**Product**
An AC servo motor with a holding brake and an absolute encoder, for small automatic machines.

**Who needs it**
Builders of pick-and-place units, small slides and robot wrists. Their axes must stay put when power fails, and must know their position at switch-on without a homing run.

**Ratings**
- 90 W; 0.28 N m continuous at 3000 rpm, 1.18 N m peak, 6000 rpm at most
- Shaft load: 98 N sideways, 5 mm from the shaft's end, and 29 N pushing into the motor
- Brake: holds at least 0.3 N m with its 24 V supply off; releases hot at 21.6 V
- Position: 17 bits a turn, with turns counted while the machine is off
- IP67

**What it must fit**
- Machine face: 40 mm square flange, 30 h7 pilot 2.5 mm high, two 4.5 mm holes on a 46 mm circle
- Shaft end: 25 mm long, 8 h6 over the outer 20 mm, with a 3 × 3 × 12 mm key
- Servo amplifier: 200 V three-phase, 0.81 A continuous and 3.3 A peak; 5 V and a 3.6 V battery for the encoder
- Cables: power 6.5 mm thick (three phases and earth), brake and encoder 5.3 mm each

**Limits**
- At most 120 mm long behind the mounting face
- At most 42 mm above the shaft's axis, with cable connections
- At most 0.75 kg
- Cables leave toward the shaft end, and can be replaced without opening the motor

**Volume and maker**
- 50,000 a year
- The maker builds small motors. Its largest press for sheet gives 16 t. Coils are wound by machine, with a needle 0.9 mm wide.

---

**A shaft held steady for the optics**

1. **Loads.** The bearings' centres lie 5.5 and 96 mm behind the mounting face, and the side load acts 20 mm in front of it. The front bearing takes 98 × 116 / 90.5 = 126 N, the rear one 28 N. Bending is worst where the 9 mm neck meets the front bearing: 98 × 22.5 / (π × 9³ / 32) = 31 MPa. A notch factor of 3 for the sharp step makes that 93 MPa, reversed at every turn, against a fatigue limit of some 250 MPa for C45 steel. Even a shaft 7.6 mm thick throughout would bow only 0.04 mm between the bearings (F·a·L² / 15.6·E·I), against an air gap of 0.3 mm.

2. **Brake between the bearings.** With the rear bearing directly behind the stator, at about 60 mm, the reactions rise to 144 and 46 N, and the friction disc shares a room with the optics. I put the brake in front of the rear bearing, so a cast wall keeps its dust from the encoder. The 696 bearing in that wall must be ordered with shields, which the parts list doesn't name yet.

3. **Rear bearing fixed, front bearing floating.** Aluminium outgrows steel by about 0.1 mm over this span at 100 K (11.5 × 10⁻⁶ × 90.5 × 100). The code disc runs 0.4 mm from its grating, so the fixed bearing belongs at that end. A wave washer preloads the front one with about 20 N.

**Torque from a 36 mm bore**

4. **Twelve teeth, ten poles.** The yoke is 1.15 mm thick behind the slots. Four poles would carry 2.5 times the flux each and need 2.9 mm, which takes 1.7 mm of the 4.2 mm tooth length from the coils.

5. **A 22 mm rotor and a 36 mm stack.** Each phase has four coils of 84 turns. With a gap field of about 0.88 T, the torque per ampere is 1.5 × √2 × 0.933 × 336 × 0.88 × 0.0223 × 0.036 = 0.47 N m. That gives 0.38 N m at 0.81 A. At 3.3 A the iron saturates; I estimate 1.43 N m cold. The magnets lose about 0.11% per kelvin, so at 120 °C 1.43 × (1 − 100 × 0.0011) = 1.27 N m is left. A 30 mm stack would leave 1.06 N m, 10% short of the peak.

6. **A closed ring with open slots.** A core in segments is easier to wind, but leaves twelve joints to align round a 0.3 mm gap. The 1.4 mm slot mouth admits the 0.9 mm needle, and a lane of 1.1 mm remains between finished coils.

7. **Two rows of ten magnets, 3° apart.** Twelve teeth and ten poles cog every 6°, so half a period between the rows cancels most of it. A magnet pulls outward with only 4.3 N at 6000 rpm (1.1 g × 9.8 mm × 628²). Glue carries that, and a 0.1 mm stainless sleeve backs it up.

**Holding without power, releasing when hot**

8. **Six springs and two friction faces.** Each spring gives 2.7 N/mm × 3.55 mm = 9.6 N, so six give 58 N. At a mean radius of 10.9 mm they hold 2 × 0.28 × 58 × 0.0109 = 0.35 N m at low friction. A single face would need nearly 100 N of spring force for 0.3 N m. I estimate the magnet's hot pull at 21.6 V as 110 N when new and 77 N with the gap opened by 0.05 mm, so a single-face brake would stop releasing as it wears.

9. **Ground spacers set the gap.** Three spacers, 5.45 mm long, leave the armature 0.15 mm of travel and carry its torque.

**Seventeen bits behind a brake**

10. **An optical disc.** Its 512 sine periods, divided by 256, give 131,072 steps. At a 9 mm track radius a step is 0.43 µm. A lone magnet and chip at the shaft end would be shorter, but I don't trust them to resolve that beside a brake coil. A small magnet serves only to count turns, on the battery. Two magnetic latches on the board, 1 mm behind it and at right angles to each other, wake a controller four times a turn. With the machine off and the shaft still, the latches, the controller and its regulator draw 2 × 2 + 2 + 2 = 8 µA, or 70 mAh a year; an AA lithium cell holds some 2000 mAh. A double diode lets the 5 V take over from the battery. A second regulator, on the 5 V alone, feeds the optics and the line driver.

**Three cables and no water**

11. **Elbow plugs.** Leads sealed into the body can't be replaced from outside. Upright glands are too tall: the encoder's seat is 24 mm above the axis, and a 12.5 mm hood with an 8.5 mm nut on top reaches 45 mm. Elbows point the cables at the shaft end. Each plug lifts off after four M2 screws, and has a gasket below and a rubber bush round its cable.

12. **Two long tie screws.** Mounting screws occupy two corners, so M3 × 96 screws in the other two clamp flange, frame and brake housing. O-rings seal both joints and the cover; a 9 × 16 × 3 lip seal closes the shaft.

13. **Leads.** The phases run through a recess in the frame's bore to a ring-shaped board that joins the coils. The brake's leads lie in an open slot along its magnet. The encoder's have a loop of slack, so the cover can stand off while its harness is plugged in.

**Making 50,000 a year**

- Flange and brake housing: die-cast A380 with draft, turned at seats and spigots.
- Frame: extruded 6063, sawn, bored and milled. The plug's pad is left from a strip of the section. Paint stays off the machined faces, which carry the earth.
- Laminations: seventy-two of 0.5 mm M400-50A. About 380 mm of cut × 0.5 × 0.8 × 470 MPa × 1.2 = 86 kN, or 8.8 t.
- Rotor cores, brake hub and magnet body: pressed and sintered. Armature and brake plate: stamped DC01.
- Shaft: C45, turned, milled and ground.
- Cover, sockets, inserts and plug shells: moulded PBT-GF30. Gland nuts: PA6-GF30. End insulators and encoder support: PPS-GF40.
- Friction disc: moulded phenolic, turned, with a broached square.
- Bought: 6900 and 696 bearings, seals, magnets, contacts, code disc, chips, and all screws but the tie screws.

**Assembly and service**

1. Stack and bond the laminations, fit insulators and liners, wind the coils and add the ring board.
2. Bond the stator into the frame, connect the power socket and pour the resin.
3. Press the cores onto the shaft, and add magnets, sleeve and brake hub.
4. Build the brake, and screw it into its housing over the rear bearing.
5. Lower the housing over the shaft with the brake energised, and turn until the disc takes the hub. Press on the front bearing.
6. Join this to the flange and frame. The 22 mm bearing passes the 22.6 mm stator bore. Tighten the tie screws.
7. Fit the encoder, centre its disc on the turning shaft, and close the cover. Add plugs, key and label.

Changing the shaft seal means taking off the key, the cover, the tie screws and the flange. I accept that for a seal held behind a solid lip.

**Check against the brief**

- 90 W, 0.28 N m at 3000 rpm: to be tested. The sum gives 0.38 N m with cold magnets; warm ones give less, and the copper loses 23 W even when cold (3 × 0.81² × 11.9 Ω).
- 1.18 N m peak: not shown yet. I estimate 1.27 N m with magnets at 120 °C. That is only 8% above it, so the saturated field must be worked out before release, and the peak is to be tested hot. If it falls short, the stack must grow.
- 6000 rpm: met unloaded. The back voltage is 0.47 / (1.5 × √2) × 628 × √3 = 241 V peak, against 283 V available. Torque there is to be tested.
- Shaft loads: met for strength. The rear bearing takes 29 N plus up to 23 N of preload. Bearing life is to be tested.
- Brake hold of 0.3 N m: open. The calculated 0.35 N m at low friction leaves 15% for the springs' tolerance and their loss of force in the heat. Both are still to be calculated, and the hold tested. The held shaft still has 1.8° of backlash; whether the axes can take that is to be asked of the buyer.
- Release at 21.6 V: to be tested, above all with a worn gap.
- Turn count: to be tested, once the controller's program is written. By the sum it takes 70 mAh a year from the battery while the shaft stands still; turning it costs more.
- 17 bits: met as resolution. A centring error of 0.005 mm at 9 mm radius still gives 1.9 arc-minutes of error.
- IP67: to be tested.
- Length: met, 114 mm of 120 mm.
- Height: met, 37.4 mm of 42 mm, at the encoder's gland nut.
- Mass: met, 0.68 kg of 0.75 kg.
- Machine face, shaft end and cable sizes: met. The flange is 40 mm square, its pilot 29.99 × 2.5 mm, with 4.5 mm holes on 46 mm. The shaft end is 25 mm long, 7.995 mm thick over 20 mm, with a 3 × 3 × 12 mm key. The bushes suit 6.5 and 5.3 mm cables.
- Amplifier supplies: met. The encoder runs on the 5 V, and counts turns on the battery when that is off.
- Cable direction and replacement: met.
- Press: met. The armature needs most, about 145 mm of cut × 2.3 × 0.8 × 340 MPa × 1.2 = 109 kN, or 11 t of 16 t.
- Needle: to be tested. At 0.9 mm in a 1.1 mm lane it has only 0.1 mm a side.
- 50,000 a year: the processes suit it; output is to be proved on the line.

design.py (build123d, millimetres) builds the pieces and their assembly, and ends with product, the parts list, where each made piece names the folder of its shop programs. Its other words: bodies: what moves as one, the first standing still; joins: how the copies of a body hold; joints: a tree, each at 0 in the pose drawn; after: joints that move first; stops: copies that meet at the end of a range; springs: their two ends; cables: drawn only; order: each copy with the way it comes from, and how far; show: about six seconds of the product at work; stands: false if it is held, hung or bolted down; mounted: what a wall, door or bench holds; in_place: wound, tied or threaded where it sits; yearly: how many are made in a year; spec: the ratings, loads, sizes and flows of such a product; drives: what moves each axis; tools: tool points with their payload; tolerances: datums, sizes and fits that matter, by piece. Part 1 of 3:

FILE: design.py
"""AC servo motor, 40 mm flange, 90 W, with a 24 V holding brake and an absolute encoder.

Pieces on the motor axis are built along z, which points to the rear; their y is up.
Stations (the sizes named ..._Y) are measured back from the mounting face.
Plug pieces are built on their seat, with z up and the cable toward -y.
"""
from math import cos, radians, sin, tan

from build123d import *


# Outside
SIDE = 40
AXIS_Z = SIDE / 2
FRAME_Y, HOUSING_Y, COVER_Y, REAR_Y = 5, 57, 99, 114
TIE_XY = 16.5  # tie screws, on the diagonal that has no mounting holes
TIE_HOLE_D, TIE_STEP = 3.4, 2
TIE_D, TIE_PITCH, TIE_L, TIE_THREAD_L, TIE_HEAD_D, TIE_HEAD_H, TIE_KEY, TIE_SOCKET_H = 3, 0.5, 96, 10, 5.3, 1.8, 2, 1.2  # M3, low head
LEAD_IN = 0.3
PILOT_PLAY = 0.02  # comes off each spigot
RING_CORD, RING_SQUEEZED, RING_ROOM, RING_LEAD_IN = 0.8, 0.6, 1.1, 0.2  # O-rings at both ends of the frame
COVER_CORD, COVER_SQUEEZED, COVER_RING_ROOM = 1, 0.8, 1.35  # O-ring under the cover
MOULDED_PLAY = 0.2  # comes off what slips into or over a moulding
M2_CLEAR, M2_CORE, M2_PITCH = 2.2, 1.6, 0.4
DRILL_POINT = tan(radians(20))  # height of a 140 degree point over its radius

# Flange: servo standard face, pilot 30 h7, two holes 4.5 on PCD 46
FLANGE_R, FLANGE_DRAFT = 2, 1.5
PILOT_D, PILOT_H = 29.99, 2.5
MOUNT_PCD, MOUNT_D, MOUNT_CSK = 46, 4.5, 5.2
TIE_CSK = 3.4
SHAFT_HOLE_D = 12
SEAL_D, SEAL_W, SEAL_Y, SEAL_GRIP, LIP_GRIP = 16, 3, -1.7, 0.2, 0.25
FRONT_BEARING, FRONT_BEARING_Y = (10, 22, 6), 2.5  # 6900: bore, outside, width
FRONT_SPIGOT_D, SPIGOT_H = 35, 2.5
FRONT_BOSS_D, CORING_D, CORING_Y, CORING_DRAFT = 26, 31.5, 1.5, 4
WAVE_D, WAVE_BORE, WAVE_T, WAVE_FREE = 21.6, 17.6, 0.2, 2.4  # 20 N in its gap of 1.2; 12 to 23 N when tolerances and heat make that 1.7 to 1.0
WAVE_SUNK = 0.3

# Frame
FRAME_L = HOUSING_Y - FRAME_Y
FRAME_R, FRAME_EDGE_R, FRAME_RELIEF, FRAME_RELIEF_R = 0.5, 0.6, 7.5, 4.2
STATOR_SEAT_D = 36
PAD_ROOT_R = 0.5
LEAD_WAY_D, LEAD_WAY_R, LEAD_WAY_ANGLE, LEAD_WAY_Y = 14, 13.5, 105, (47, 53)  # a recess in the bore, from the power window to the star board
EARTH_Y, EARTH_POCKET_D, EARTH_POCKET_H, EARTH_WAY_W = -2.8, 5.2, 3.2, 3  # in the power pad, beside the socket
LUG_D, LUG_W, LUG_T, EARTH_WASHER_D, EARTH_WASHER_T, EARTH_SCREW_L, EARTH_TAP_H = 4.4, 1.8, 0.5, 4.5, 0.3, 4, 3.9
LABEL_L, LABEL_W, LABEL_T, LABEL_R, LABEL_Y, LABEL_Z = 34, 15, 0.1, 1, 29, 22.5

# Brake housing
HOUSING_L = COVER_Y - HOUSING_Y
HOUSING_R, HOUSING_EDGE_R, HOUSING_RELIEF, HOUSING_RELIEF_R, HOUSING_DRAFT = 3, 1, 5.5, 2.5, 0.5
STEP_R = 3  # room round a tie screw's head
BRAKE_ROOM_D, ROOM_DRAFT = 34, 1
REAR_BEARING, REAR_BEARING_Y = (6, 15, 5), 93.5  # 696
BEARING_PROUD = 0.2  # its outer ring stands out of the wall and dishes the retainer, which clamps it with 300 N (100 N on the narrowest ring)
RIM_ROOM_D, RIM_ROOM_H = 21, 0.2  # a relief in the wall, into which the retainer's rim tilts, so that the brake seats on the wall
WALL_Y = REAR_BEARING_Y + BEARING_PROUD  # inner face of the rear wall
REAR_HOLE_D = 12.5
REAR_PILOT_D, REAR_PILOT_H = 34, 1.5
SUPPORT_SEAT_D, SUPPORT_Y = 32.4, 99.5
RECESS_D, RECESS_BORE, RECESS_Y, RECESS_DRAFT = 31.8, 20, 97, 4
TIE_CORE_D, TIE_CORE_H = 4.4, 14  # cored from the front
PAD_DRAFT = 3

# Cover
COVER_L = REAR_Y - COVER_Y
FOOT_SIDE, FOOT_H, COVER_DRAFT = 39.8, 6.5, 1
CAP_D, CAP_EDGE_R, COVER_WALL = 39.6, 0.8, 1.5
COVER_SCREW_AT, COVER_GRIP, COVER_CBORE_D, COVER_TAP_H = (-16.8, 11.2), 3, 4.2, 6
COVER_CORING_AT, COVER_CORING_TIP, EAR_CORING_AT, EAR_CORING_D = (-13.2, 14.5), -7.5, (11.5, 16.9), 3
LEDGE_H = 5  # the pad's far end overhangs, so that a key reaches the mounting screw
INSERT_D, INSERT_L, INSERT_HOLE_H = 3, 3, 3.7

# Shaft: end 8 h6 x 25, keyway for a parallel key DIN 6885 A 3 x 3 x 12
SHAFT_END_Y, SHAFT_END_D, NECK_Y, NECK_D = -25, 7.995, -5, 9
CENTRE_D, CENTRE_PILOT_D, CENTRE_H = 2.6, 1, 2.5
KEY_W, KEY_L, KEY_Y, KEYWAY_FLOOR, KEY_GRIP = 3, 12, -17.5, 2.2, 0.02
JOURNAL_GRIP, SEAT_GRIP = 0.006, 0.02  # interference of the bearings, and of the cores
SEAT_BAND, CORE_FIT = (-0.002, 0.006), "H6"  # the cores' fit is ISO 286 11 H6/p5, so that each of them grips
COLLAR_D, CORE_BORE, WAIST_D, TAIL_D = 13, 11, 10.6, 7.6
HUB_BORE, HUB_FLAT, HUB_PLAY = 9, 3.9, 0.04  # the brake hub slips on and is bonded; the flat carries its torque and clocks it to the keyway
STUB_D, STUB_END_Y, STUB_FLAT, FLAT_Y, REAR_CENTRE_D = 5, 104.3, 2, 100.3, 2

# Stator: 12 teeth, 84 turns of 0.236 wire on each; 0.47 N m/A and 11.9 ohms a phase
TEETH, STACK_Y, SHEET_T, SHEETS = 12, 12.5, 0.5, 72
STACK_L = SHEET_T * SHEETS
STATOR_D, STATOR_BORE = STATOR_SEAT_D - 0.1, 22.6
TOOTH_W, TOOTH_ROOT, TOOTH_END, SHOE_R, SLOT_OPENING, SHEET_R = 2.6, 12.1, 16.3, 11.9, 1.4, 0.25
LINER_T = 0.12
INSULATOR_BORE, INSULATOR_T, INSULATOR_D, LIP_H, GUIDE_W, GUIDE_T, GUIDE_H = 22.7, 1.5, 34.7, 3, 4.4, 0.8, 4
INSULATOR_FLAT = 17  # takes the gate, and leaves its vestige 0.5 of room in the frame's bore
COIL_FROM, COIL_TO, COIL_BUILD, COIL_FLARE = 12.25, 16.15, 1.25, 15  # the wire fills 72% of this, and leaves a lane of 1.1 for a needle of 0.9
STAR_BOARD_D, STAR_BOARD_BORE, STAR_BOARD_FLAT, BOARD_T = 35, 23, 15.7, 1
STAR_BOARD_Y = STACK_Y + STACK_L + GUIDE_H
LEAD_D, LEAD_PAD_R, LEAD_HOLE_D, LEAD_ANGLES = 0.9, 14.4, 0.9, (75, 135, 105)  # U, V, W
LEAD_LANES = ((18.7, 97, 0.3), (19.4, 108, 0.6), (18.2, 108, -0.6))  # radius, angle and slant of each lead behind the stack, where V crosses over W
START_PAD_R, STAR_ANGLES = 12.8, (225, 315, 255)  # where the three phases begin and end
PHASES = ((2, 1, 8, 7), (5, 6, 0, 11), (3, 4, 10, 9))  # the teeth of U, V and W, from lead to star point; in this order they turn the shaft anticlockwise, seen from its end
RESIN_GAP, RESIN_REAR_Y = 0.4, 55.2  # the encapsulation stays so far off the flange and the housing, and ends there

# Rotor: two rows of ten crowned magnets
POLES, ROW_L, ROW_SKEW = 10, STACK_L / 2, 3
CORE_D, RIB_W, RIB_H = 17.6, 0.6, 0.4
MAGNET_T, MAGNET_EDGE, MAGNET_ARC, GLUE_LINE = 2, 0.8, 31, 0.02
SLEEVE_D, SLEEVE_T = 22, 0.1

# Brake. The springs press with 58 N: on two faces of 10.9 mean radius they hold 0.44 N m at a friction of 0.35, and 0.35 N m at 0.28.
# At 120 C and 21.6 V the coil pulls 110 N across the new gap, and 77 N across one that tolerance and wear have opened by 0.05.
BRAKE_D, BRAKE_BORE, BRAKE_PCD, BODY_SCREW_PCD = 32, 8.6, 28.4, 27.3
RETAINER_D, RETAINER_BORE, RETAINER_T, RETAINER_LAND = 20, 12.5, 0.5, 0.5
BODY_L, GROOVE_D, GROOVE_BORE, GROOVE_H = 28, 24.8, 17, 22
LEAD_SLOT_W, LEAD_SLOT_FLOOR = 5, 12  # open along the whole body: the coil's leads lie in it while coil and brake slide in
BODY_Y = WALL_Y - BODY_L
BRAKE_GAP, ARMATURE_T, PLATE_T, DISC_T = 0.15, 2.3, 1.8, 3
ARMATURE_Y = BODY_Y - BRAKE_GAP - ARMATURE_T
DISC_Y = ARMATURE_Y - DISC_T
PLATE_Y = DISC_Y - PLATE_T
SPACER_D, SPACER_L = 3.4, BODY_Y - DISC_Y
ARMATURE_BORE, PLATE_BORE = 9, 19
DISC_D, DISC_RELIEF_D, DISC_RELIEF = 24.4, 19, 0.3
DISC_PLAY, NOTCH_PLAY = 0.08, 0.15  # together 1.8 degrees of backlash
DISC_COLLAR_D, DISC_COLLAR_L = 18, 4  # it takes the hub 6.5 before the housing is home, while the rear bearing is still free
HUB_AF, HUB_R, HUB_L, HUB_LEAD_IN, HUB_RELIEF, HUB_LAND = 12, 2, 7, 0.5, 0.2, 0.15
HUB_Y = ARMATURE_Y - 0.5 - HUB_L
SPRINGS, SPRING_D, SPRING_WIRE, SPRING_COILS, SPRING_FREE, POCKET_D, POCKET_H = 6, 2.4, 0.4, 12, 12.5, 2.6, 8.8
SPRING_L = POCKET_H + BRAKE_GAP
BRAKE_SCREW_ANGLES, BODY_TAP_H = (30, 150, 270), 5.3
BOBBIN_T, BOBBIN_FRONT_T, BOBBIN_PLAY, BOBBIN_L, BOBBIN_DRAFT = 0.8, 1.6, MOULDED_PLAY / 2, GROOVE_H - 0.4, 0.6
BOBBIN_Y = BODY_Y + GROOVE_H - BOBBIN_L
BOBBIN_MOUTH = GROOVE_BORE / 2 + BOBBIN_PLAY + BOBBIN_L / 2 * tan(radians(BOBBIN_DRAFT))
ANCHOR_TOP, ANCHOR_HOLES, ANCHOR_HOLE_D, START_SLIT = 15.6, [(-0.9, 14), (0.9, 14)], 1, (1, 2.8)
LINING_T, LINING_END, LINING_GRIP = 0.5, 6.3, 0.04  # the sleeve in the brake's window, which ends so far under the pad
BRAKE_LOOP_Y = 88  # the leads' slack lies in the slot, so that their pins go into the socket above the pad

# Encoder
ENCODER_HUB_Y = REAR_BEARING_Y + REAR_BEARING[2]
HUB_NOSE_D, HUB_NOSE_L, HUB_BODY_D, HUB_FLANGE_D, HUB_FLANGE_T, HUB_SPIGOT_D, HUB_SPIGOT_H = 8, 1, 10, 12, 0.8, 8, 0.8
SET_SCREW_D, SET_SCREW_L, SET_SCREW_Y = 2.5, 3, 102.3
CODE_DISC_Y, CODE_DISC_D, CODE_DISC_T = STUB_END_Y + HUB_FLANGE_T, 22, 0.8
TURN_MAGNET_D, TURN_MAGNET_T = 6, 1.5
ENCODER_BOARD_Y, ENCODER_BOARD_D, BOARD_FLAT, BOARD_FLAT_ANGLE = 108, 32.4, 13.2, 65
CENTRING_ROOM = 0.1  # in the disc's bore: it is centred on the turning shaft under a microscope, to 0.005, before its glue is cured
POST_R, POST_D, SUPPORT_T, SUPPORT_BORE, SUPPORT_PLAY, REST_ARC = 13.6, 4.4, 1.2, 13, 0.06, 70
SUPPORT_FLAT = 15.5  # takes the gate, and leaves its vestige 0.7 of room in the seat
DOWEL_R, DOWEL_ANGLES, DOWEL_D, DOWEL_PLAY, DOWEL_BOSS_D = 13.9, (200, 340), 1.5, 0.04, 2.8  # they locate the board with its read head
GUARD_R, GUARD_T = 11.5, 1  # a wall between the code disc and the leads
TRACK_R, LED_D, LED_Y, LED_H, LED_LEAD, LED_PITCH, LED_LEAD_R, LED_HOLE_D = 9, 3, 100.7, 3.8, 0.4, 2, 13.8, 0.8
HEADER_MOUTH_R, HEADER_PITCH, HEADER_SIZE, HEADER_CAVITY, PLUG_GRIP = 9.5, 1, (4.2, 9, 2.9), (3, 7.8, 2), (2, 8.4, 2.7)  # JST SH, 7 ways; it faces the board's flat
LOOP_R, LOOP_Y, LOOP_END = 13.6, (101.6, 106.4), 135  # slack of its leads, between the guard and the cover
ARRAY_SIZE, GRATING_SIZE = (6, 5, 1.2), (5, 4, 0.5)
CHIP_SIZE, CONTROLLER_SIZE, DRIVER_SIZE = (2.9, 2.4, 1.1), (4, 4, 0.9), (3, 3, 1)
TURN_SENSORS_AT = [((-1.8, 0), 0), ((1.8, 0), 90)]  # place and turn; they face the turn magnet, 1 from it
REGULATORS_AT, DIODE_AT, CONTROLLER_AT, DRIVER_AT = [(-5.5, -3), (-9, -3)], (-5.5, -7), (0, -3), (5.5, -3)  # on the board's rear face

# Plugs. Seats: x, y, z and the turn about z
POWER_SEAT, BRAKE_SEAT, ENCODER_SEAT = (7, 45, 43, 0), (-2.3, 78.5, 42.5, -15), (-7.7, 106.2, 44, -5)
PLUG_FLANGE_T, PLUG_FLANGE_R, PLUG_DRAFT = 2, 2, 1
POWER_FLANGE, POWER_SCREWS, POWER_BODY, POWER_AXIS = (25, 18), (20.6, 14), (17, 13.5, 11), 4.5
SIGNAL_FLANGE, SIGNAL_SCREWS, SIGNAL_BODY, SIGNAL_AXIS = (21.5, 12.5), (17, 8), (12.5, 10, 12.5), 7.2
POWER_CORNER, SIGNAL_SHOULDER_R, PLUG_EDGE_R = 2, 3.2, 0.6
TOP_RECESS, POWER_RECESS_Y = (5, 1.8, 0.3), 3
TOP_RIB_W, TOP_RIB_DROP, LID_H, SEAM_W, SEAM_H = 1.6, 0.4, 1.4, 0.4, 0.2
PLUG_WALL, BOSS_D = 1.4, 10.6
GLAND_D, GLAND_PITCH, GLAND_L, GLAND_BORE, WIRE_BORE, RELIEF_D, RELIEF_W, NECK_LAND = 10, 0.75, 4.9, 6.8, 5.4, 8.9, 1.5, 0.25  # M10 x 0.75, four turns
NUT_D, NUT_L, NUT_HOLE_D, NUT_GAP = 12.4, 8.5, 7, 0.3
NUT_FLATS, NUT_AF, NUT_NOSE_L, NUT_CORNER_R, NUT_EDGE_R = 8, 11, 2, 1.5, 0.5
NUT_FLUTES, FLUTE_R, FLUTE_H, NUT_BAND = 32, 0.45, 0.25, 0.7
NUT_WALL, NUT_THREAD_L = 1.1, 5.5
BUSH_D, BUSH_L, BUSH_GRIP = 9.1, 3.3, 0.5
POWER_CABLE_D, SIGNAL_CABLE_D = 6.5, 5.3
GASKET_T, GASKET_ROOM, GASKET_W, GASKET_R = 1, 0.8, 1.5, 2.3
SOCKET_T, SOCKET_R, SOCKET_FOOT = 1.5, 1.6, EARTH_POCKET_H - LUG_T
POWER_SOCKET, POWER_WINDOW, POWER_ROW_Y = (14.6, 5.6), (13.2, 4.6), 2.4
SIGNAL_SOCKET, SIGNAL_WINDOW, BRAKE_WINDOW_H, ENCODER_WINDOW_H = (10.6, 7.6), (8.8, 5), 9, 14
PLUG_SCREW_L, PLUG_TAP_H = 5, 3.6
GATE_D, VESTIGE_H = 1, 0.5  # pin gate on a contact carrier's back; the resin sets round the power socket's

# Mating parts. The insert's nose enters the socket's shroud before a pin meets its funnel; earth makes first and breaks last.
# Every contact has a cavity of its own: the 200 V ones lie 2.3 apart or more over the plastic, and the plug's are sunk 1.2 behind holes of 0.9.
POWER_NOSE, SIGNAL_NOSE, NOSE_R, NOSE_Z, NOSE_LEAD_IN = (11.8, 3.4), (7.5, 4.9), 0.6, 0.2, 0.4
SHROUD_H, SHROUD_WALL, MATING_DRAFT = 4.4, 0.85, 0.6
INSERT_Z, INSERT_T = SHROUD_H + NOSE_Z, 1
INSERT_TOP = INSERT_Z + INSERT_T
POWER_PITCH, SIGNAL_PITCH, SIGNAL_ROW_Y = 3, 1.7, 1
CONTACT, FINE_CONTACT = (1.2, 0.7), (0.9, 0.5)  # barrel and pin; the fine ones are the encoder's
PIN_H, EARTH_PIN_H, PIN_FLOOR, PIN_TAIL, EARTH_TAIL = 3.2, 3.9, 0.8, 2.2, 3.6
RECEPTACLE_Z, RECEPTACLE_DEPTH, FLAG_H, FUNNEL_PLAY, FUNNEL_LEAD_IN = 1.4, 2.8, 1.4, 0.2, 0.25
CONTACT_GRIP, BARB_GRIP, BARB_L = 0.01, 0.09, 0.4
# The receptacles float in their cavities: each centres itself on its pin, and none strains the nose's wall. Its lance springs out into a window and catches under the insert's plate
CONTACT_FLOAT, LANCE_W, LANCE_T, LANCE_ROOT, LANCE_CATCH, LANCE_END_PLAY, LANCE_WINDOW_W = 0.2, 0.4, 0.1, 0.2, 0.35, 0.1, 0.7
NOSE_WINDOW_H = INSERT_Z - RECEPTACLE_Z
BARRIER, BARRIER_H = (1, 4.2), 2.4  # between the power plug's crimps
# Keys. The two signal sockets have theirs in mirrored corners, which no half turn brings together. A wrong or reversed signal plug
# lands on the key, and a reversed power plug with two ribs on the shroud: 3.6 proud, clear of the pins and beyond the screws' reach.
KEY_CORNER, KEY_R, KEY_H, ENCODER_KEY, BRAKE_KEY = (2.2, -0.4), 0.4, 3.8, 1, -1
STOP_RIB_X, STOP_RIB_T = 5.5, 1.2

POWER_PINS = [((k - 1.5) * POWER_PITCH, POWER_ROW_Y) for k in range(4)]  # U, V, W, earth
SIGNAL_PINS = sorted([((k - 1.5) * SIGNAL_PITCH, row * SIGNAL_ROW_Y) for row in (1, -1) for k in range(4)][:-1])
BRAKE_PINS = [(side * POWER_PITCH / 2, SIGNAL_ROW_Y) for side in (-1, 1)]
EARTH_AT = (POWER_PINS[3][0], EARTH_Y)
TIES = [(-TIE_XY, TIE_XY), (TIE_XY, -TIE_XY)]
COVER_SCREWS = [COVER_SCREW_AT, (-COVER_SCREW_AT[0], -COVER_SCREW_AT[1])]
POSTS = [(POST_R, 0), (-POST_R, 0)]
LOW = (Align.CENTER, Align.CENTER, Align.MIN)
HIGH = (Align.CENTER, Align.CENTER, Align.MAX)


def polar(radius, angle):
    return radius * cos(radians(angle)), radius * sin(radians(angle))


def slope(angle):
    return tan(radians(angle))


def grid(size):
    return [(i * size[0] / 2, j * size[1] / 2) for i, j in ((-1, -1), (1, -1), (1, 1), (-1, 1))]


def station(y, turn=0):
    """A place on the motor axis."""
    return Location(Plane((0, y, AXIS_Z), x_dir=(-1, 0, 0), z_dir=(0, 1, 0))) * Rot(0, 0, turn)


def seat(place):
    return Pos(*place[:3]) * Rot(0, 0, place[3])


def pad_plane(place, y):
    """A plug's seat in the piece that begins at station y."""
    return Plane(station(y).inverse() * seat(place))


def half_section(points):
    """Radius and z of a round piece."""
    with BuildSketch(Plane.XZ) as section:
        Polygon(*points, align=None)
    return section.sketch


def rounded(corners, plane=Plane.XY):
    """An outline through corners (x, y, radius)."""
    with BuildSketch(plane) as outline:
        Polygon(*[c[:2] for c in corners], align=None)
        for radius in sorted({c[2] for c in corners} - {0}):
            spots = [Vector(*c[:2]) for c in corners if c[2] == radius]
            fillet([v for v in outline.vertices() if any((Vector(v) - s).length < 1e-4 for s in spots)], radius)
    return outline.sketch


def slab(size, radius, plane=Plane.XY, at=(0, 0)):
    with BuildSketch(plane) as outline:
        with Locations(at):
            RectangleRounded(*size[:2], radius)
    return outline.sketch


def circles(spots, d, plane=Plane.XY):
    with BuildSketch(plane) as outline:
        with Locations(*spots):
            Circle(d / 2)
    return outline.sketch


def blind_hole(d, depth, core_d, core_depth):
    """Half section of a tapped hole that goes down from z = 0."""
    return [(0, 0), (0, -core_depth - core_d / 2 * DRILL_POINT), (core_d / 2, -core_depth), (core_d / 2, -depth), (d / 2, -depth), (d / 2, 0)]


def tapped_m2(depth):
    with BuildPart() as hole:
        revolve(half_section(blind_hole(2, depth, M2_CORE, depth + 1.5 * M2_PITCH)), Axis.Z)
    return hole.part


def body_corners(side, corner_r, relief, relief_r, edge_r):
    """The square section, relieved at the two mounting holes."""
    h, k = side / 2, SIDE / 2 - relief
    half = [(-h, h, corner_r), (-h, -k, edge_r), (-k, -k, relief_r), (-k, -h, edge_r)]
    return half + [(-x, -y, r) for x, y, r in half]


# ---------------------------------------------------------------- housings

MOUNTS = [polar(MOUNT_PCD / 2, 45), polar(MOUNT_PCD / 2, 225)]
BODY_SCREWS = [polar(BODY_SCREW_PCD / 2, a) for a in BRAKE_SCREW_ANGLES]
FRONT_BOSS_Y = FRONT_BEARING_Y + FRONT_BEARING[2]
WASHER_Y = SEAL_Y + SEAL_W


def flange_bore():
    c, hole, seal, bearing = LEAD_IN, SHAFT_HOLE_D / 2, SEAL_D / 2, FRONT_BEARING[1] / 2
    return [(bearing + c, FRONT_BOSS_Y), (bearing, FRONT_BOSS_Y - c), (bearing, WASHER_Y), (seal + c, WASHER_Y), (seal, WASHER_Y - c),
            (seal, SEAL_Y), (hole, SEAL_Y), (hole, -PILOT_H)]


def flange_coring():
    """Ring groove between the bearing boss and the spigot."""
    lean = (FRONT_BOSS_Y - CORING_Y) * slope(CORING_DRAFT)
    return [(FRONT_BOSS_D / 2, FRONT_BOSS_Y, 0), (FRONT_BOSS_D / 2 + lean, CORING_Y, 0.8), (CORING_D / 2 - lean, CORING_Y, 0.8), (CORING_D / 2, FRONT_BOSS_Y, 0)]


def make_flange():
    c, spigot, top = LEAD_IN, (FRONT_SPIGOT_D - PILOT_PLAY) / 2, FRAME_Y + SPIGOT_H
    with BuildPart() as flange:
        extrude(slab((SIDE, SIDE), FLANGE_R, Plane.XY.offset(FRAME_Y)), -FRAME_Y, taper=FLANGE_DRAFT)
        chamfer(flange.edges().group_by(Axis.Z)[0], c)
        revolve(half_section([(0, -PILOT_H), (PILOT_D / 2 - c, -PILOT_H), (PILOT_D / 2, c - PILOT_H), (PILOT_D / 2, FRAME_Y), (spigot, FRAME_Y),
                              (spigot, top - c), (spigot - c, top), (FRONT_BOSS_D / 2 + 1, top), (FRONT_BOSS_D / 2 + 1, FRONT_BOSS_Y), (0, FRONT_BOSS_Y)]), Axis.Z)
        revolve(rounded(flange_coring(), Plane.XZ), Axis.Z, mode=Mode.SUBTRACT)
        revolve(half_section([(0, FRONT_BOSS_Y), *flange_bore(), (0, -PILOT_H)]), Axis.Z, mode=Mode.SUBTRACT)
        for spots, d, mouth in ((MOUNTS, MOUNT_D, MOUNT_CSK), (TIES, TIE_D, TIE_CSK)):
            with Locations(*spots):
                Cylinder(d / 2, FRAME_Y, align=LOW, mode=Mode.SUBTRACT)
                Cone(mouth / 2, d / 2, (mouth - d) / 2, align=LOW, mode=Mode.SUBTRACT)
    return flange.part


PAD_TOP = POWER_SEAT[2] - AXIS_Z
PAD_X = (-POWER_SEAT[0] - POWER_FLANGE[0] / 2, -POWER_SEAT[0] + POWER_FLANGE[0] / 2)
PAD_Z = (POWER_SEAT[1] - FRAME_Y - POWER_FLANGE[1] / 2, POWER_SEAT[1] - FRAME_Y + POWER_FLANGE[1] / 2)
WINDOW_H = 11  # from the power pad down into the bore


def frame_corners():
    """The extruded section, without the strip from which the power pad is left."""
    plain = body_corners(SIDE, FRAME_R, FRAME_RELIEF, FRAME_RELIEF_R, FRAME_EDGE_R)
    return [(PAD_X[0], SIDE / 2, 0), (-SIDE / 2, SIDE / 2 - FRAME_R, 0), *plain[1:]]


def frame_bore():
    c, front, rear, shoulder = RING_LEAD_IN, FRONT_SPIGOT_D / 2, STATOR_SEAT_D / 2, STACK_Y - FRAME_Y
    return [(rear + RING_SQUEEZED + c, FRAME_L), (rear + RING_SQUEEZED, FRAME_L - c), (rear + RING_SQUEEZED, FRAME_L - RING_ROOM), (rear, FRAME_L - RING_ROOM), (rear, shoulder), (front, shoulder),
            (front, RING_ROOM), (front + RING_SQUEEZED, RING_ROOM), (front + RING_SQUEEZED, c), (front + RING_SQUEEZED + c, 0)]


def lead_way(y=0):
    with BuildPart() as recess:
        extrude(circles([polar(LEAD_WAY_R, LEAD_WAY_ANGLE)], LEAD_WAY_D, Plane.XY.offset(LEAD_WAY_Y[0] - y)), LEAD_WAY_Y[1] - LEAD_WAY_Y[0])
    return recess.part


def power_pad():
    h, (front, rear), r = SIDE / 2, PAD_Z, PAD_ROOT_R
    with BuildPart() as pad:
        extrude(rounded([(PAD_X[0], h, 0), (PAD_X[1], h, 0), (PAD_X[1], PAD_TOP, FRAME_R), (PAD_X[0], PAD_TOP, FRAME_R)], Plane.XY.offset(front - r)), rear - front + 2 * r)
        extrude(rounded([(h, front, r), (SIDE, front, 0), (SIDE, 0, 0), (h, 0, 0)], Plane.YZ), SIDE, both=True, mode=Mode.SUBTRACT)
        extrude(rounded([(h, rear, r), (h, FRAME_L, 0), (SIDE, FRAME_L, 0), (SIDE, rear, 0)], Plane.YZ), SIDE, both=True, mode=Mode.SUBTRACT)
    return pad.part


def make_frame():
    pad = pad_plane(POWER_SEAT, FRAME_Y)
    with BuildPart() as frame:
        extrude(rounded(frame_corners()), FRAME_L)
        add(power_pad())
        revolve(half_section([(0, FRAME_L), *frame_bore(), (0, 0)]), Axis.Z, mode=Mode.SUBTRACT)
        add(lead_way(FRAME_Y), mode=Mode.SUBTRACT)
        extrude(circles(TIES, TIE_HOLE_D), FRAME_L, mode=Mode.SUBTRACT)
        extrude(slab(POWER_SOCKET, SOCKET_R, pad, (0, POWER_ROW_Y)), -SOCKET_T, mode=Mode.SUBTRACT)
        extrude(slab(POWER_WINDOW, SOCKET_R, pad, (0, POWER_ROW_Y)), -WINDOW_H, mode=Mode.SUBTRACT)
        with BuildSketch(pad):
            with Locations(EARTH_AT):
                Circle(EARTH_POCKET_D / 2)
                Rectangle(EARTH_WAY_W, POWER_ROW_Y - EARTH_AT[1], align=(Align.CENTER, Align.MIN))
        extrude(amount=-EARTH_POCKET_H, mode=Mode.SUBTRACT)
        with Locations(pad):
            with Locations(*grid(POWER_SCREWS)):
                add(tapped_m2(PLUG_TAP_H), mode=Mode.SUBTRACT)
            with Locations((*EARTH_AT, -EARTH_POCKET_H)):
                add(tapped_m2(EARTH_TAP_H), mode=Mode.SUBTRACT)
    return frame.part


def tie_steps(plane):
    """The two corners in which the tie screws' heads lie."""
    with BuildSketch(plane) as steps:
        with Locations(*[(x * (1 + STEP_R / TIE_XY), y * (1 + STEP_R / TIE_XY)) for x, y in TIES]):
            RectangleRounded(4 * STEP_R, 4 * STEP_R, STEP_R)
    return steps.sketch


def rear_recess():
    """Cored ring in the housing's rear wall, with two lugs for the encoder."""
    with BuildSketch(Plane.XY.offset(SUPPORT_Y - HOUSING_Y)) as recess:
        Circle(RECESS_D / 2)
        Circle(RECESS_BORE / 2, mode=Mode.SUBTRACT)
        Rectangle(SIDE, POST_D + 1, mode=Mode.SUBTRACT)
        fillet(recess.vertices(), 1.2)
    return recess.sketch


def housing_bore():
    c, wall, bearing, floor = LEAD_IN, WALL_Y - HOUSING_Y, REAR_BEARING[1] / 2, ENCODER_HUB_Y - HOUSING_Y
    rim, relief = RIM_ROOM_D / 2, wall + RIM_ROOM_H
    return [(BRAKE_ROOM_D / 2, -SPIGOT_H), (BRAKE_ROOM_D / 2 - (wall + SPIGOT_H) * slope(ROOM_DRAFT), wall),
            (rim + RIM_ROOM_H, wall), (rim, relief), (bearing + c, relief), (bearing, relief + c),
            (bearing, floor), (REAR_HOLE_D / 2, floor), (REAR_HOLE_D / 2, SUPPORT_Y - HOUSING_Y),
            (SUPPORT_SEAT_D / 2, SUPPORT_Y - HOUSING_Y), (SUPPORT_SEAT_D / 2, HOUSING_L + REAR_PILOT_H)]


def housing_outline(plane=Plane.XY):
    return rounded(body_corners(SIDE, HOUSING_R, HOUSING_RELIEF, HOUSING_RELIEF_R, HOUSING_EDGE_R), plane)


def brake_pad():
    pad = pad_plane(BRAKE_SEAT, HOUSING_Y)
    with BuildPart() as block:
        extrude(slab(SIGNAL_FLANGE, PLUG_FLANGE_R, pad), -4, taper=-PAD_DRAFT)
    return block.part


def socket_pocket(pad, depth):
    """Seat of a signal socket, and the window for its leads."""
    with BuildPart() as pocket:
        extrude(slab(SIGNAL_SOCKET, SOCKET_R, pad), -SOCKET_T)
        extrude(slab(SIGNAL_WINDOW, SOCKET_R, pad.offset(-SOCKET_T)), SOCKET_T - depth, taper=PAD_DRAFT)
    return pocket.part


def make_brake_housing():
    c, spigot, pilot, top = LEAD_IN, (STATOR_SEAT_D - PILOT_PLAY) / 2, (REAR_PILOT_D - MOULDED_PLAY) / 2, HOUSING_L + REAR_PILOT_H
    pad = pad_plane(BRAKE_SEAT, HOUSING_Y)
    with BuildPart() as housing:
        extrude(housing_outline(), HOUSING_L, taper=HOUSING_DRAFT)
        extrude(tie_steps(Plane.XY.offset(HOUSING_L - TIE_STEP)), TIE_STEP, taper=-PAD_DRAFT, mode=Mode.SUBTRACT)
        add(brake_pad())
        revolve(half_section([(0, -SPIGOT_H), (spigot - c, -SPIGOT_H), (spigot, c - SPIGOT_H), (spigot, 1), (pilot, 1), (pilot, top - c), (pilot - c, top), (0, top)]), Axis.Z)
        revolve(half_section([(0, -SPIGOT_H), *housing_bore(), (0, top)]), Axis.Z, mode=Mode.SUBTRACT)
        extrude(rear_recess(), RECESS_Y - SUPPORT_Y, taper=RECESS_DRAFT, mode=Mode.SUBTRACT)
        add(socket_pocket(pad, BRAKE_WINDOW_H), mode=Mode.SUBTRACT)
        with Locations(*TIES):
            Cone(TIE_CORE_D / 2, TIE_HOLE_D / 2, TIE_CORE_H, align=LOW, mode=Mode.SUBTRACT)
        extrude(circles(TIES, TIE_HOLE_D), HOUSING_L, mode=Mode.SUBTRACT)
        wall = Plane.XY.offset(WALL_Y - HOUSING_Y)
        extrude(circles(BODY_SCREWS, M2_CLEAR, wall), SUPPORT_Y - WALL_Y, mode=Mode.SUBTRACT)
        extrude(circles(POSTS, 2, wall), SUPPORT_Y - WALL_Y, mode=Mode.SUBTRACT)
        with Locations(*[(*at, HOUSING_L) for at in COVER_SCREWS]):
            add(tapped_m2(COVER_TAP_H), mode=Mode.SUBTRACT)
        with Locations(pad):
            with Locations(*grid(SIGNAL_SCREWS)):
                add(tapped_m2(PLUG_TAP_H), mode=Mode.SUBTRACT)
    return housing.part


def encoder_pad():
    """The pedestal on the cover; its sides lean in toward the rear."""
    top, right = ENCODER_SEAT[2] - AXIS_Z, -ENCODER_SEAT[0] - SIGNAL_FLANGE[0] / 2 - 0.5
    left, neck, under = right + SIGNAL_FLANGE[0] + 1, SIDE / 2 - HOUSING_RELIEF - 1, top - LEDGE_H
    with BuildPart() as pedestal:
        loft([rounded([(right + k, 10, 0), (neck - k, 10, 0), (neck - k, under + k, 1), (left - k, under + k, 1), (left - k, top, 0), (right + k, top, 0)], Plane.XY.offset(z))
              for z, k in ((0, 0), (COVER_L, COVER_L * slope(COVER_DRAFT)))], ruled=True)
    return pedestal.part


def cover_room():
    r, depth = REAR_PILOT_D / 2, COVER_L - COVER_WALL
    return [(0, 0, 0), (r + COVER_RING_ROOM, 0, 0), (r + COVER_RING_ROOM, COVER_SQUEEZED, 0), (r, COVER_SQUEEZED, 0), (r, REAR_PILOT_H + 0.5, 0),
            (r - (depth - REAR_PILOT_H) * slope(COVER_DRAFT), depth, 0.6), (0, depth, 0)]


def cover_coring():
    """Pockets that keep the wall even in the foot's corners."""
    edge, (x, y), tip = FOOT_SIDE / 2 - COVER_WALL, COVER_CORING_AT, COVER_CORING_TIP
    pocket = [(-edge, edge, HOUSING_R - COVER_WALL), (-edge, y, 0.6), (x, y, 0.6), (tip, edge, 0.6)]
    with BuildPart() as pockets:
        for side in (1, -1):
            extrude(rounded([(side * x, side * y, r) for x, y, r in pocket]), FOOT_H - COVER_WALL, taper=COVER_DRAFT)
        near, far = EAR_CORING_AT
        extrude(circles([(far, near), (-far, -near), (-near, -far)], EAR_CORING_D), FOOT_H - COVER_WALL, taper=COVER_DRAFT)
    return pockets.part


def make_cover():
    pad = pad_plane(ENCODER_SEAT, COVER_Y)
    with BuildPart() as cover:
        extrude(rounded(body_corners(FOOT_SIDE, HOUSING_R, HOUSING_RELIEF, HOUSING_RELIEF_R, HOUSING_EDGE_R)), FOOT_H, taper=COVER_DRAFT)
        revolve(rounded([(0, 0, 0), (CAP_D / 2 - 0.1, 0, 0), (CAP_D / 2 - 0.1 - COVER_L * slope(COVER_DRAFT), COVER_L, CAP_EDGE_R), (0, COVER_L, 0)], Plane.XZ), Axis.Z)
        add(encoder_pad())
        revolve(rounded(cover_room(), Plane.XZ), Axis.Z, mode=Mode.SUBTRACT)
        add(socket_pocket(pad, ENCODER_WINDOW_H), mode=Mode.SUBTRACT)
        extrude(circles(grid(SIGNAL_SCREWS), INSERT_D, pad), -INSERT_HOLE_H, mode=Mode.SUBTRACT)
        extrude(circles(COVER_SCREWS, M2_CLEAR), COVER_GRIP, mode=Mode.SUBTRACT)
        with Locations(*[(*at, COVER_GRIP) for at in COVER_SCREWS]):
            Cone(COVER_CBORE_D / 2, COVER_CBORE_D / 2 + COVER_L * slope(COVER_DRAFT / 2), COVER_L, align=LOW, mode=Mode.SUBTRACT)
        add(cover_coring(), mode=Mode.SUBTRACT)
    return cover.part


TIE_SHANK_D = round(TIE_D - 0.65 * TIE_PITCH, 2)  # the wire from which the thread is rolled


def tie_screw_head():
    r, head = TIE_SHANK_D / 2, TIE_HEAD_D / 2
    return [(r, -0.2), (r + 0.2, 0), (head, 0), (head, TIE_HEAD_H - LEAD_IN), (head - LEAD_IN, TIE_HEAD_H), (0, TIE_HEAD_H)]


def make_tie_screw():
    r, end = TIE_D / 2, TIE_THREAD_L - TIE_L
    with BuildPart() as tie:
        revolve(half_section([(0, -TIE_L), (r - LEAD_IN, -TIE_L), (r, LEAD_IN - TIE_L), (r, end), (TIE_SHANK_D / 2, end), *tie_screw_head()]), Axis.Z)
        with BuildSketch(Plane.XY.offset(TIE_HEAD_H)):
            RegularPolygon(TIE_KEY / 2, 6, major_radius=False)
        extrude(amount=-TIE_SOCKET_H, mode=Mode.SUBTRACT)
    return tie.part


def make_label():
    with BuildPart() as label:
        extrude(slab((LABEL_L, LABEL_W), LABEL_R), LABEL_T)
    return label.part


# ---------------------------------------------------------------- rotor

def shaft_steps():
    """Diameter, start and end of each step."""
    core_end = STACK_Y + STACK_L
    ends = [(SHAFT_END_D, NECK_Y), (NECK_D, FRONT_BEARING_Y), (FRONT_BEARING[0] + JOURNAL_GRIP, FRONT_BOSS_Y), (COLLAR_D, STACK_Y), (CORE_BORE + SEAT_GRIP, core_end),
            (WAIST_D, HUB_Y), (HUB_BORE - HUB_PLAY, HUB_Y + HUB_L), (TAIL_D, REAR_BEARING_Y), (REAR_BEARING[0] + JOURNAL_GRIP, ENCODER_HUB_Y - 0.2), (STUB_D - 0.01, STUB_END_Y)]
    return [(d, start, end) for (d, end), start in zip(ends, [SHAFT_END_Y] + [e for _, e in ends])]


def shaft_outline():
    """Each step has a lead-in on the side from which its part is pushed on."""
    steps, points = shaft_steps(), []
    for k, (d, start, end) in enumerate(steps):
        before = steps[k - 1][0] if k else 0
        after = steps[k + 1][0] if k + 1 < len(steps) else 0
        first, last = [rise if rise < 2 * LEAD_IN else LEAD_IN for rise in ((d - before) / 2, (d - after) / 2)]
        points += [(d / 2 - first, start), (d / 2, start + first)] if first > 0 else [(d / 2, start)]
        points += [(d / 2, end - last), (d / 2 - last, end)] if last > 0 else [(d / 2, end)]
    return [p for p, q in zip(points, [(0, 0)] + points) if abs(p[0] - q[0]) + abs(p[1] - q[1]) > 1e-6]


def make_shaft():
    cone = (CENTRE_D - CENTRE_PILOT_D) / 2 / slope(30)
    centre = [(0, SHAFT_END_Y + CENTRE_H + CENTRE_PILOT_D / 2 * DRILL_POINT), (CENTRE_PILOT_D / 2, SHAFT_END_Y + CENTRE_H), (CENTRE_PILOT_D / 2, SHAFT_END_Y + cone), (CENTRE_D / 2, SHAFT_END_Y)]
    with BuildPart() as shaft:
        revolve(half_section([*centre, *shaft_outline(), (REAR_CENTRE_D / 2, STUB_END_Y), (0, STUB_END_Y - REAR_CENTRE_D / 2 / slope(30))]), Axis.Z)
        with BuildSketch(Plane.YZ.offset(KEYWAY_FLOOR)):
            with Locations((0, KEY_Y)):
                SlotOverall(KEY_L + 0.1, KEY_W - KEY_GRIP, rotation=90)
        extrude(amount=KEY_W, mode=Mode.SUBTRACT)
        with Locations((0, STUB_FLAT, FLAT_Y), (0, HUB_FLAT - HUB_PLAY / 2, HUB_Y)):
            Box(HUB_BORE, HUB_BORE, HUB_L, align=(Align.CENTER, Align.MIN, Align.MIN), mode=Mode.SUBTRACT)
    return shaft.part


def make_key():
    with BuildPart() as key:
        with BuildSketch():
            SlotOverall(KEY_L, KEY_W)
        extrude(amount=KEY_W)
        chamfer(key.edges().filter_by(Plane.XY), 0.2)
    return key.part


def core_outline():
    with BuildSketch() as outline:
        Circle(CORE_D / 2)
        with PolarLocations(CORE_D / 2, POLES, 180 / POLES):
            Rectangle(2 * RIB_H, RIB_W)
    return outline.sketch


def make_rotor_core():
    with BuildPart() as core:
        extrude(core_outline(), ROW_L)
        Cylinder(CORE_BORE / 2, ROW_L, align=LOW, mode=Mode.SUBTRACT)
        Cone(CORE_BORE / 2 + LEAD_IN, CORE_BORE / 2, LEAD_IN, align=LOW, mode=Mode.SUBTRACT)
    return core.part


def make_magnet():
    r, half = CORE_D / 2 + GLUE_LINE, MAGNET_ARC / 2
    with BuildPart() as magnet:
        with BuildSketch():
            with BuildLine():
                ThreePointArc(polar(r, -half), (r, 0), polar(r, half))
                ThreePointArc(polar(r + MAGNET_EDGE, -half), (r + MAGNET_T, 0), polar(r + MAGNET_EDGE, half))
                Line(polar(r, half), polar(r + MAGNET_EDGE, half))
                Line(polar(r, -half), polar(r + MAGNET_EDGE, -half))
            make_face()
        extrude(amount=ROW_L - 0.2)
    return magnet.part


def tube(d, bore, length):
    with BuildPart() as ring:
        with BuildSketch():
            Circle(d / 2)
            Circle(bore / 2, mode=Mode.SUBTRACT)
        extrude(amount=length)
    return ring.part


def make_magnet_sleeve():
    return tube(SLEEVE_D, SLEEVE_D - 2 * SLEEVE_T, STACK_L)


def bearing_ring(size, outer):
    bore, d, width = size
    land, ball, gap = bore / 2 + 0.16 * (d - bore), 0.14 * (d - bore), 0.25
    with BuildPart() as ring:
        add(tube(d, 2 * (land + gap), width) if outer else tube(2 * land, bore, width))
        chamfer(ring.edges().filter_by(GeomType.CIRCLE).group_by(SortBy.RADIUS)[-1 if outer else 0], LEAD_IN)
        with Locations((0, 0, width / 2)):
            Torus((bore + d) / 4, ball + (0 if outer else 0.01), mode=Mode.ADD if outer else Mode.SUBTRACT)
    return ring.part


def make_shaft_seal():
    """Its open side and its lip face out of the motor, so that water or gearbox oil presses the lip on; the shaft comes in from behind the lip."""
    r, lip, web = (SEAL_D + SEAL_GRIP) / 2, NECK_D / 2 - LIP_GRIP, SEAL_W - 0.8
    with BuildPart() as seal:
        revolve(half_section([(r - 1, 0), (r - LEAD_IN, 0), (r, LEAD_IN), (r, SEAL_W), (lip + 0.7, SEAL_W), (lip, 0.9), (lip + 0.4, 0.4), (lip + 1, 0.4), (lip + 1.4, web), (r - 1, web)]), Axis.Z)
    return seal.part


def make_wave_washer():
    rise, reach = FRONT_BEARING_Y - WASHER_Y + WAVE_SUNK - WAVE_T, WAVE_D / 2 + 0.5
    crests = [(-reach, rise), (-0.6 * reach, 0), (0, rise), (0.6 * reach, 0), (reach, rise)]
    with BuildPart() as washer:
        with BuildSketch(Plane.XZ):
            with BuildLine():
                for lift in (0, WAVE_T):
                    Spline(*[(x, z + lift) for x, z in crests], tangents=[(1, 0)] * len(crests))
                for x in (-reach, reach):
                    Line((x, rise), (x, rise + WAVE_T))
            make_face()
        extrude(amount=reach, both=True)
        Cylinder(WAVE_D / 2, 4 * rise, mode=Mode.INTERSECT)
        Cylinder(WAVE_BORE / 2, 4 * rise, mode=Mode.SUBTRACT)
    return washer.part


# ---------------------------------------------------------------- stator

def round_about(corners, count):
    return [(x * cos(a) - y * sin(a), x * sin(a) + y * cos(a), r) for a in (radians(360 * k / count) for k in range(count)) for x, y, r in corners]

def slot_corners():
    """The slot between the teeth at 0 and 30 degrees, with its opening into the bore."""
    half, w = 180 / TEETH, TOOTH_W / 2
    (c, s), (c2, s2), lip = polar(1, half), polar(1, 2 * half), SLOT_OPENING / 2
    side = [*[(r * c + lip * s, r * s - lip * c, 0) for r in (STATOR_BORE / 2 - 1, SHOE_R)], (TOOTH_ROOT, w, SHEET_R), (TOOTH_END, w, SHEET_R)]
    return [*side, (TOOTH_END, TOOTH_END * slope(half), 2), *[(x * c2 + y * s2, x * s2 - y * c2, r) for x, y, r in reversed(side)]]


def slotted_ring(d, bore):
    with BuildSketch() as ring:
        Circle(d / 2)
        Circle(bore / 2, mode=Mode.SUBTRACT)
        with PolarLocations(0, TEETH):
            add(rounded(slot_corners()), mode=Mode.SUBTRACT)
    return ring.sketch


def make_lamination():
    with BuildPart() as sheet:
        extrude(slotted_ring(STATOR_D, STATOR_BORE), SHEET_T)
    return sheet.part


def make_slot_liner():
    """Lines a slot, and laps into both end insulators."""
    with BuildPart() as liner:
        with BuildSketch():
            add(rounded(slot_corners()))
            offset(amount=-LINER_T, mode=Mode.SUBTRACT)
            with PolarLocations(TOOTH_ROOT - 1, 1, 180 / TEETH):
                Rectangle(3, SLOT_OPENING + 0.2, mode=Mode.SUBTRACT)
        extrude(amount=STACK_L + 2 * INSULATOR_T)
    return liner.part


def make_end_insulator():
    """Covers the end of the stack; a lip and a guide on each tooth hold its coil."""
    with BuildPart() as insulator:
        extrude(slotted_ring(INSULATOR_D, INSULATOR_BORE), INSULATOR_T)
        with BuildSketch():
            add(slotted_ring(INSULATOR_D, INSULATOR_BORE))
            Circle(TOOTH_ROOT + 0.05, mode=Mode.INTERSECT)
        extrude(amount=LIP_H)
        with BuildSketch():
            with PolarLocations(TOOTH_END + GUIDE_T / 2, TEETH):
                Rectangle(GUIDE_T, GUIDE_W)
        extrude(amount=GUIDE_H)
        split(bisect_by=Plane.YZ.offset(INSULATOR_FLAT), keep=Keep.BOTTOM)
    return insulator.part


COIL_INSIDE = (TOOTH_W + 2 * LINER_T + 0.04, STACK_L + 2 * INSULATOR_T + 0.04)


def coil_outside():
    with BuildPart() as wound:
        extrude(slab([v + 2 * COIL_BUILD for v in COIL_INSIDE], COIL_BUILD, Plane.YZ.offset(COIL_FROM)), COIL_TO - COIL_FROM, taper=-COIL_FLARE)
    return wound.part


def make_coil():
    """Round the tooth that points along x; z = 0 is the middle of the stack."""
    with BuildPart() as coil:
        add(coil_outside())
        extrude(slab(COIL_INSIDE, 0.1, Plane.YZ.offset(COIL_FROM)), COIL_TO - COIL_FROM, mode=Mode.SUBTRACT)
    return coil.part


LEAD_HOLES = [polar(LEAD_PAD_R, a) for a in LEAD_ANGLES]
START_HOLES = [polar(START_PAD_R, a) for a in LEAD_ANGLES]
STAR_HOLES = [polar(START_PAD_R, a) for a in STAR_ANGLES]


def make_star_board():
    """The leads come past its flat, and are soldered to its rear face at the frame's open end."""
    with BuildPart() as board:
        with BuildSketch():
            Circle(STAR_BOARD_D / 2)
            Circle(STAR_BOARD_BORE / 2, mode=Mode.SUBTRACT)
            with PolarLocations(STAR_BOARD_FLAT, 1, LEAD_WAY_ANGLE):
                Rectangle(SIDE, SIDE, align=(Align.MIN, Align.CENTER), mode=Mode.SUBTRACT)
            with Locations(*LEAD_HOLES, *START_HOLES, *STAR_HOLES):
                Circle(LEAD_HOLE_D / 2, mode=Mode.SUBTRACT)
        extrude(amount=BOARD_T)
    return board.part


def slot_filling():
    """The lane between two coils, and the slot's mouth."""
    side = COIL_INSIDE[0] / 2 + COIL_BUILD
    lane = (COIL_FROM * slope(COIL_FLARE) - side) * cos(radians(COIL_FLARE))
    with BuildSketch() as filling:
        with PolarLocations(INSULATOR_BORE / 2, TEETH, 180 / TEETH):
            Rectangle(TOOTH_END + 0.3 - INSULATOR_BORE / 2, 2 * lane, align=(Align.MIN, Align.CENTER))
            Rectangle(COIL_FROM + 0.3 - INSULATOR_BORE / 2, SLOT_OPENING, align=(Align.MIN, Align.CENTER))
    return filling.sketch


def make_encapsulation():
    """Resin, cast in the frame round a mandrel: it embeds the end turns, the star board and the leads, parts the coils and closes the slots."""
    bore, boss, spigot, seat_r = INSULATOR_BORE / 2, FRONT_BOSS_D / 2 + RESIN_GAP, BRAKE_ROOM_D / 2 - RESIN_GAP, STATOR_SEAT_D / 2
    nose, front, shoulder = FRONT_BOSS_Y + RESIN_GAP, FRAME_Y + SPIGOT_H + RESIN_GAP, HOUSING_Y - SPIGOT_H - RESIN_GAP
    first, end = STACK_Y - INSULATOR_T, STACK_Y + STACK_L
    last, pad = end + INSULATOR_T, pad_plane(POWER_SEAT, 0)
    with BuildPart() as resin:
        revolve(half_section([(bore, nose), (boss, nose), (boss, front), (FRONT_SPIGOT_D / 2, front), (FRONT_SPIGOT_D / 2, first), (bore, first)]), Axis.Z)
        revolve(half_section([(bore, end), (seat_r, end), (seat_r, shoulder), (spigot, shoulder), (spigot, RESIN_REAR_Y), (bore, RESIN_REAR_Y)]), Axis.Z)
        add(lead_way())
        extrude(slab(POWER_WINDOW, SOCKET_R, pad.offset(-SOCKET_FOOT), (0, POWER_ROW_Y)), SOCKET_FOOT - WINDOW_H)
        extrude(circles([(0, POWER_ROW_Y)], GATE_D + MOULDED_PLAY, pad.offset(-SOCKET_FOOT)), -VESTIGE_H, mode=Mode.SUBTRACT)
        revolve(half_section([(0, first), (STATOR_D / 2, first), (STATOR_D / 2, end), (INSULATOR_D / 2, end), (INSULATOR_D / 2, last), (bore, last), (bore, RESIN_REAR_Y), (0, RESIN_REAR_Y)]), Axis.Z, mode=Mode.SUBTRACT)
        with Locations((0, 0, first)):
            add(extrude(slot_filling(), last - first, mode=Mode.PRIVATE))
        with Locations(Pos(0, 0, STACK_Y) * Rot(180, 0, 0), (0, 0, end)):
            add(make_end_insulator(), mode=Mode.SUBTRACT)
        with Locations((0, 0, STACK_Y + STACK_L / 2)), PolarLocations(0, TEETH):
            add(coil_outside(), mode=Mode.SUBTRACT)
        with Locations((0, 0, STAR_BOARD_Y)):
            add(make_star_board(), mode=Mode.SUBTRACT)
        with Locations(pad), Locations((*EARTH_AT, -EARTH_POCKET_H)):
            add(make_earth_lug(), mode=Mode.SUBTRACT)
        with Locations(pad), Locations(POWER_PINS[3]):
            add(make_earth_pin(), mode=Mode.SUBTRACT)
    return resin.part


def make_earth_lug():
    """Its tab is soldered to the earth pin before the socket goes in; its eye lies in the open, beside the socket."""
    reach = POWER_ROW_Y - EARTH_Y
    with BuildPart() as lug:
        with BuildSketch():
            Circle(LUG_D / 2)
            with Locations((0, reach / 2)):
                SlotCenterToCenter(reach, LUG_W, rotation=90)
            Circle(M2_CLEAR / 2, mode=Mode.SUBTRACT)
            with Locations((0, reach)):
                Circle(CONTACT[1] / 2 + 0.05, mode=Mode.SUBTRACT)
        extrude(amount=LUG_T)
    return lug.part


def make_earth_washer():
    return tube(EARTH_WASHER_D, M2_CLEAR, EARTH_WASHER_T)  # its teeth are pressed flat


# ---------------------------------------------------------------- brake

def magnet_body_section():
    """The back holds the bearing retainer by its rim, and leaves it room to dish."""
    r, bore, recess, land, room = BRAKE_D / 2, BRAKE_BORE / 2, RETAINER_D / 2 + 0.1, RETAINER_D / 2 - RETAINER_LAND, RETAINER_T + 2 * BEARING_PROUD
    return [(bore, 0), (GROOVE_BORE / 2, 0), (GROOVE_BORE / 2, GROOVE_H), (GROOVE_D / 2, GROOVE_H), (GROOVE_D / 2, 0), (r, 0), (r, BODY_L),
            (recess, BODY_L), (recess, BODY_L - RETAINER_T), (land, BODY_L - RETAINER_T), (land, BODY_L - room), (bore, BODY_L - room)]


def magnet_body_outline():
    with BuildSketch() as outline:
        Circle(BRAKE_D / 2)
        with Locations((0, LEAD_SLOT_FLOOR)):
            RectangleRounded(LEAD_SLOT_W, BRAKE_D, 0.2, align=(Align.CENTER, Align.MIN), mode=Mode.SUBTRACT)
        fillet(outline.vertices().group_by(Axis.Y)[-1], 0.5)
    return outline.sketch


def make_magnet_body():
    with BuildPart() as body:
        revolve(half_section(magnet_body_section()), Axis.Z)
        extrude(magnet_body_outline(), BODY_L, mode=Mode.INTERSECT)
        with PolarLocations(BRAKE_PCD / 2, SPRINGS):
            Cylinder(POCKET_D / 2, POCKET_H, align=LOW, mode=Mode.SUBTRACT)
        with Locations(*[Pos(*polar(BRAKE_PCD / 2, a)) * Rot(180, 0, 0) for a in BRAKE_SCREW_ANGLES], *[Pos(*at, BODY_L) for at in BODY_SCREWS]):
            add(tapped_m2(BODY_TAP_H), mode=Mode.SUBTRACT)
    return body.part


def make_bobbin():
    """The lug on its front flange runs in the body's slot and anchors both leads; the winding's inner end comes out through the slit."""
    bore, rim, t, front = GROOVE_BORE / 2 + BOBBIN_PLAY, GROOVE_D / 2 - BOBBIN_PLAY, BOBBIN_T, BOBBIN_FRONT_T
    mouth, foot = BOBBIN_MOUTH, LEAD_SLOT_FLOOR - 1
    with BuildPart() as bobbin:
        revolve(half_section([(mouth, 0), (rim, 0), (rim, front), (mouth + t, front), (mouth + t, BOBBIN_L - t), (rim, BOBBIN_L - t), (rim, BOBBIN_L), (mouth, BOBBIN_L), (bore, BOBBIN_L / 2)]), Axis.Z)
        extrude(slab((LEAD_SLOT_W - 2 * MOULDED_PLAY, ANCHOR_TOP - foot), 0.5, at=(0, (ANCHOR_TOP + foot) / 2)), front)
        extrude(circles(ANCHOR_HOLES, ANCHOR_HOLE_D), front, mode=Mode.SUBTRACT)
        extrude(slab(START_SLIT, 0.4, at=(0, mouth + t + 0.05 + START_SLIT[1] / 2)), front, mode=Mode.SUBTRACT)
    return bobbin.part


def make_brake_coil():
    return tube(GROOVE_D - 0.4, 2 * (BOBBIN_MOUTH + BOBBIN_T), BOBBIN_L - BOBBIN_T - BOBBIN_FRONT_T)


def make_lead_sleeve():
    """A soft tube that takes the window's shape, and keeps the leads off its cast edge. It is built on the plug's seat."""
    top, narrowing = Plane.XY.offset(-SOCKET_FOOT), (SOCKET_FOOT - SOCKET_T) * slope(PAD_DRAFT) - LINING_GRIP
    with BuildPart() as sleeve:
        for inset, mode in ((narrowing, Mode.ADD), (narrowing + LINING_T, Mode.SUBTRACT)):
            extrude(slab([v - 2 * inset for v in SIGNAL_WINDOW], SOCKET_R - inset, top), SOCKET_FOOT - LINING_END, taper=PAD_DRAFT, mode=mode)
    return sleeve.part


def make_brake_spring():
    return tube(SPRING_D, SPRING_D - 2 * SPRING_WIRE, SPRING_L)


def notched_plate(bore, notch, thickness):
    with BuildPart() as plate:
        with BuildSketch():
            Circle(BRAKE_D / 2)
            with PolarLocations(BRAKE_PCD / 2 + notch, 3, BRAKE_SCREW_ANGLES[0]):
                SlotCenterToCenter(2 * notch, notch, mode=Mode.SUBTRACT)
            Circle(bore / 2, mode=Mode.SUBTRACT)
        extrude(amount=thickness)
    return plate.part


def make_armature():
    return notched_plate(ARMATURE_BORE, SPACER_D + NOTCH_PLAY, ARMATURE_T)


def make_fixed_plate():
    return notched_plate(PLATE_BORE, M2_CLEAR, PLATE_T)


def make_spacer():
    return tube(SPACER_D, M2_CLEAR, SPACER_L)


def make_friction_disc():
    square = HUB_AF + DISC_PLAY
    with BuildPart() as disc:
        Cylinder(DISC_D / 2, DISC_T, align=LOW)
        with Locations((0, 0, 0), (0, 0, DISC_T - DISC_RELIEF)):
            Cylinder(DISC_RELIEF_D / 2, DISC_RELIEF, align=LOW, mode=Mode.SUBTRACT)
        extrude(circles([(0, 0)], DISC_COLLAR_D, Plane.XY.offset(DISC_RELIEF)), -DISC_COLLAR_L - DISC_RELIEF, taper=1)
        extrude(slab([square] * 2, HUB_R, Plane.XY.offset(DISC_T)), -DISC_T - DISC_COLLAR_L, mode=Mode.SUBTRACT)
        extrude(slab([square + 2 * LEAD_IN] * 2, HUB_R + LEAD_IN, Plane.XY.offset(-DISC_COLLAR_L)), LEAD_IN, taper=45, mode=Mode.SUBTRACT)
    return disc.part


def hub_bore():
    with BuildSketch() as bore:
        Circle(HUB_BORE / 2)
        with Locations((0, HUB_FLAT)):
            Rectangle(HUB_BORE, HUB_BORE, align=(Align.CENTER, Align.MIN), mode=Mode.SUBTRACT)
    return bore.sketch
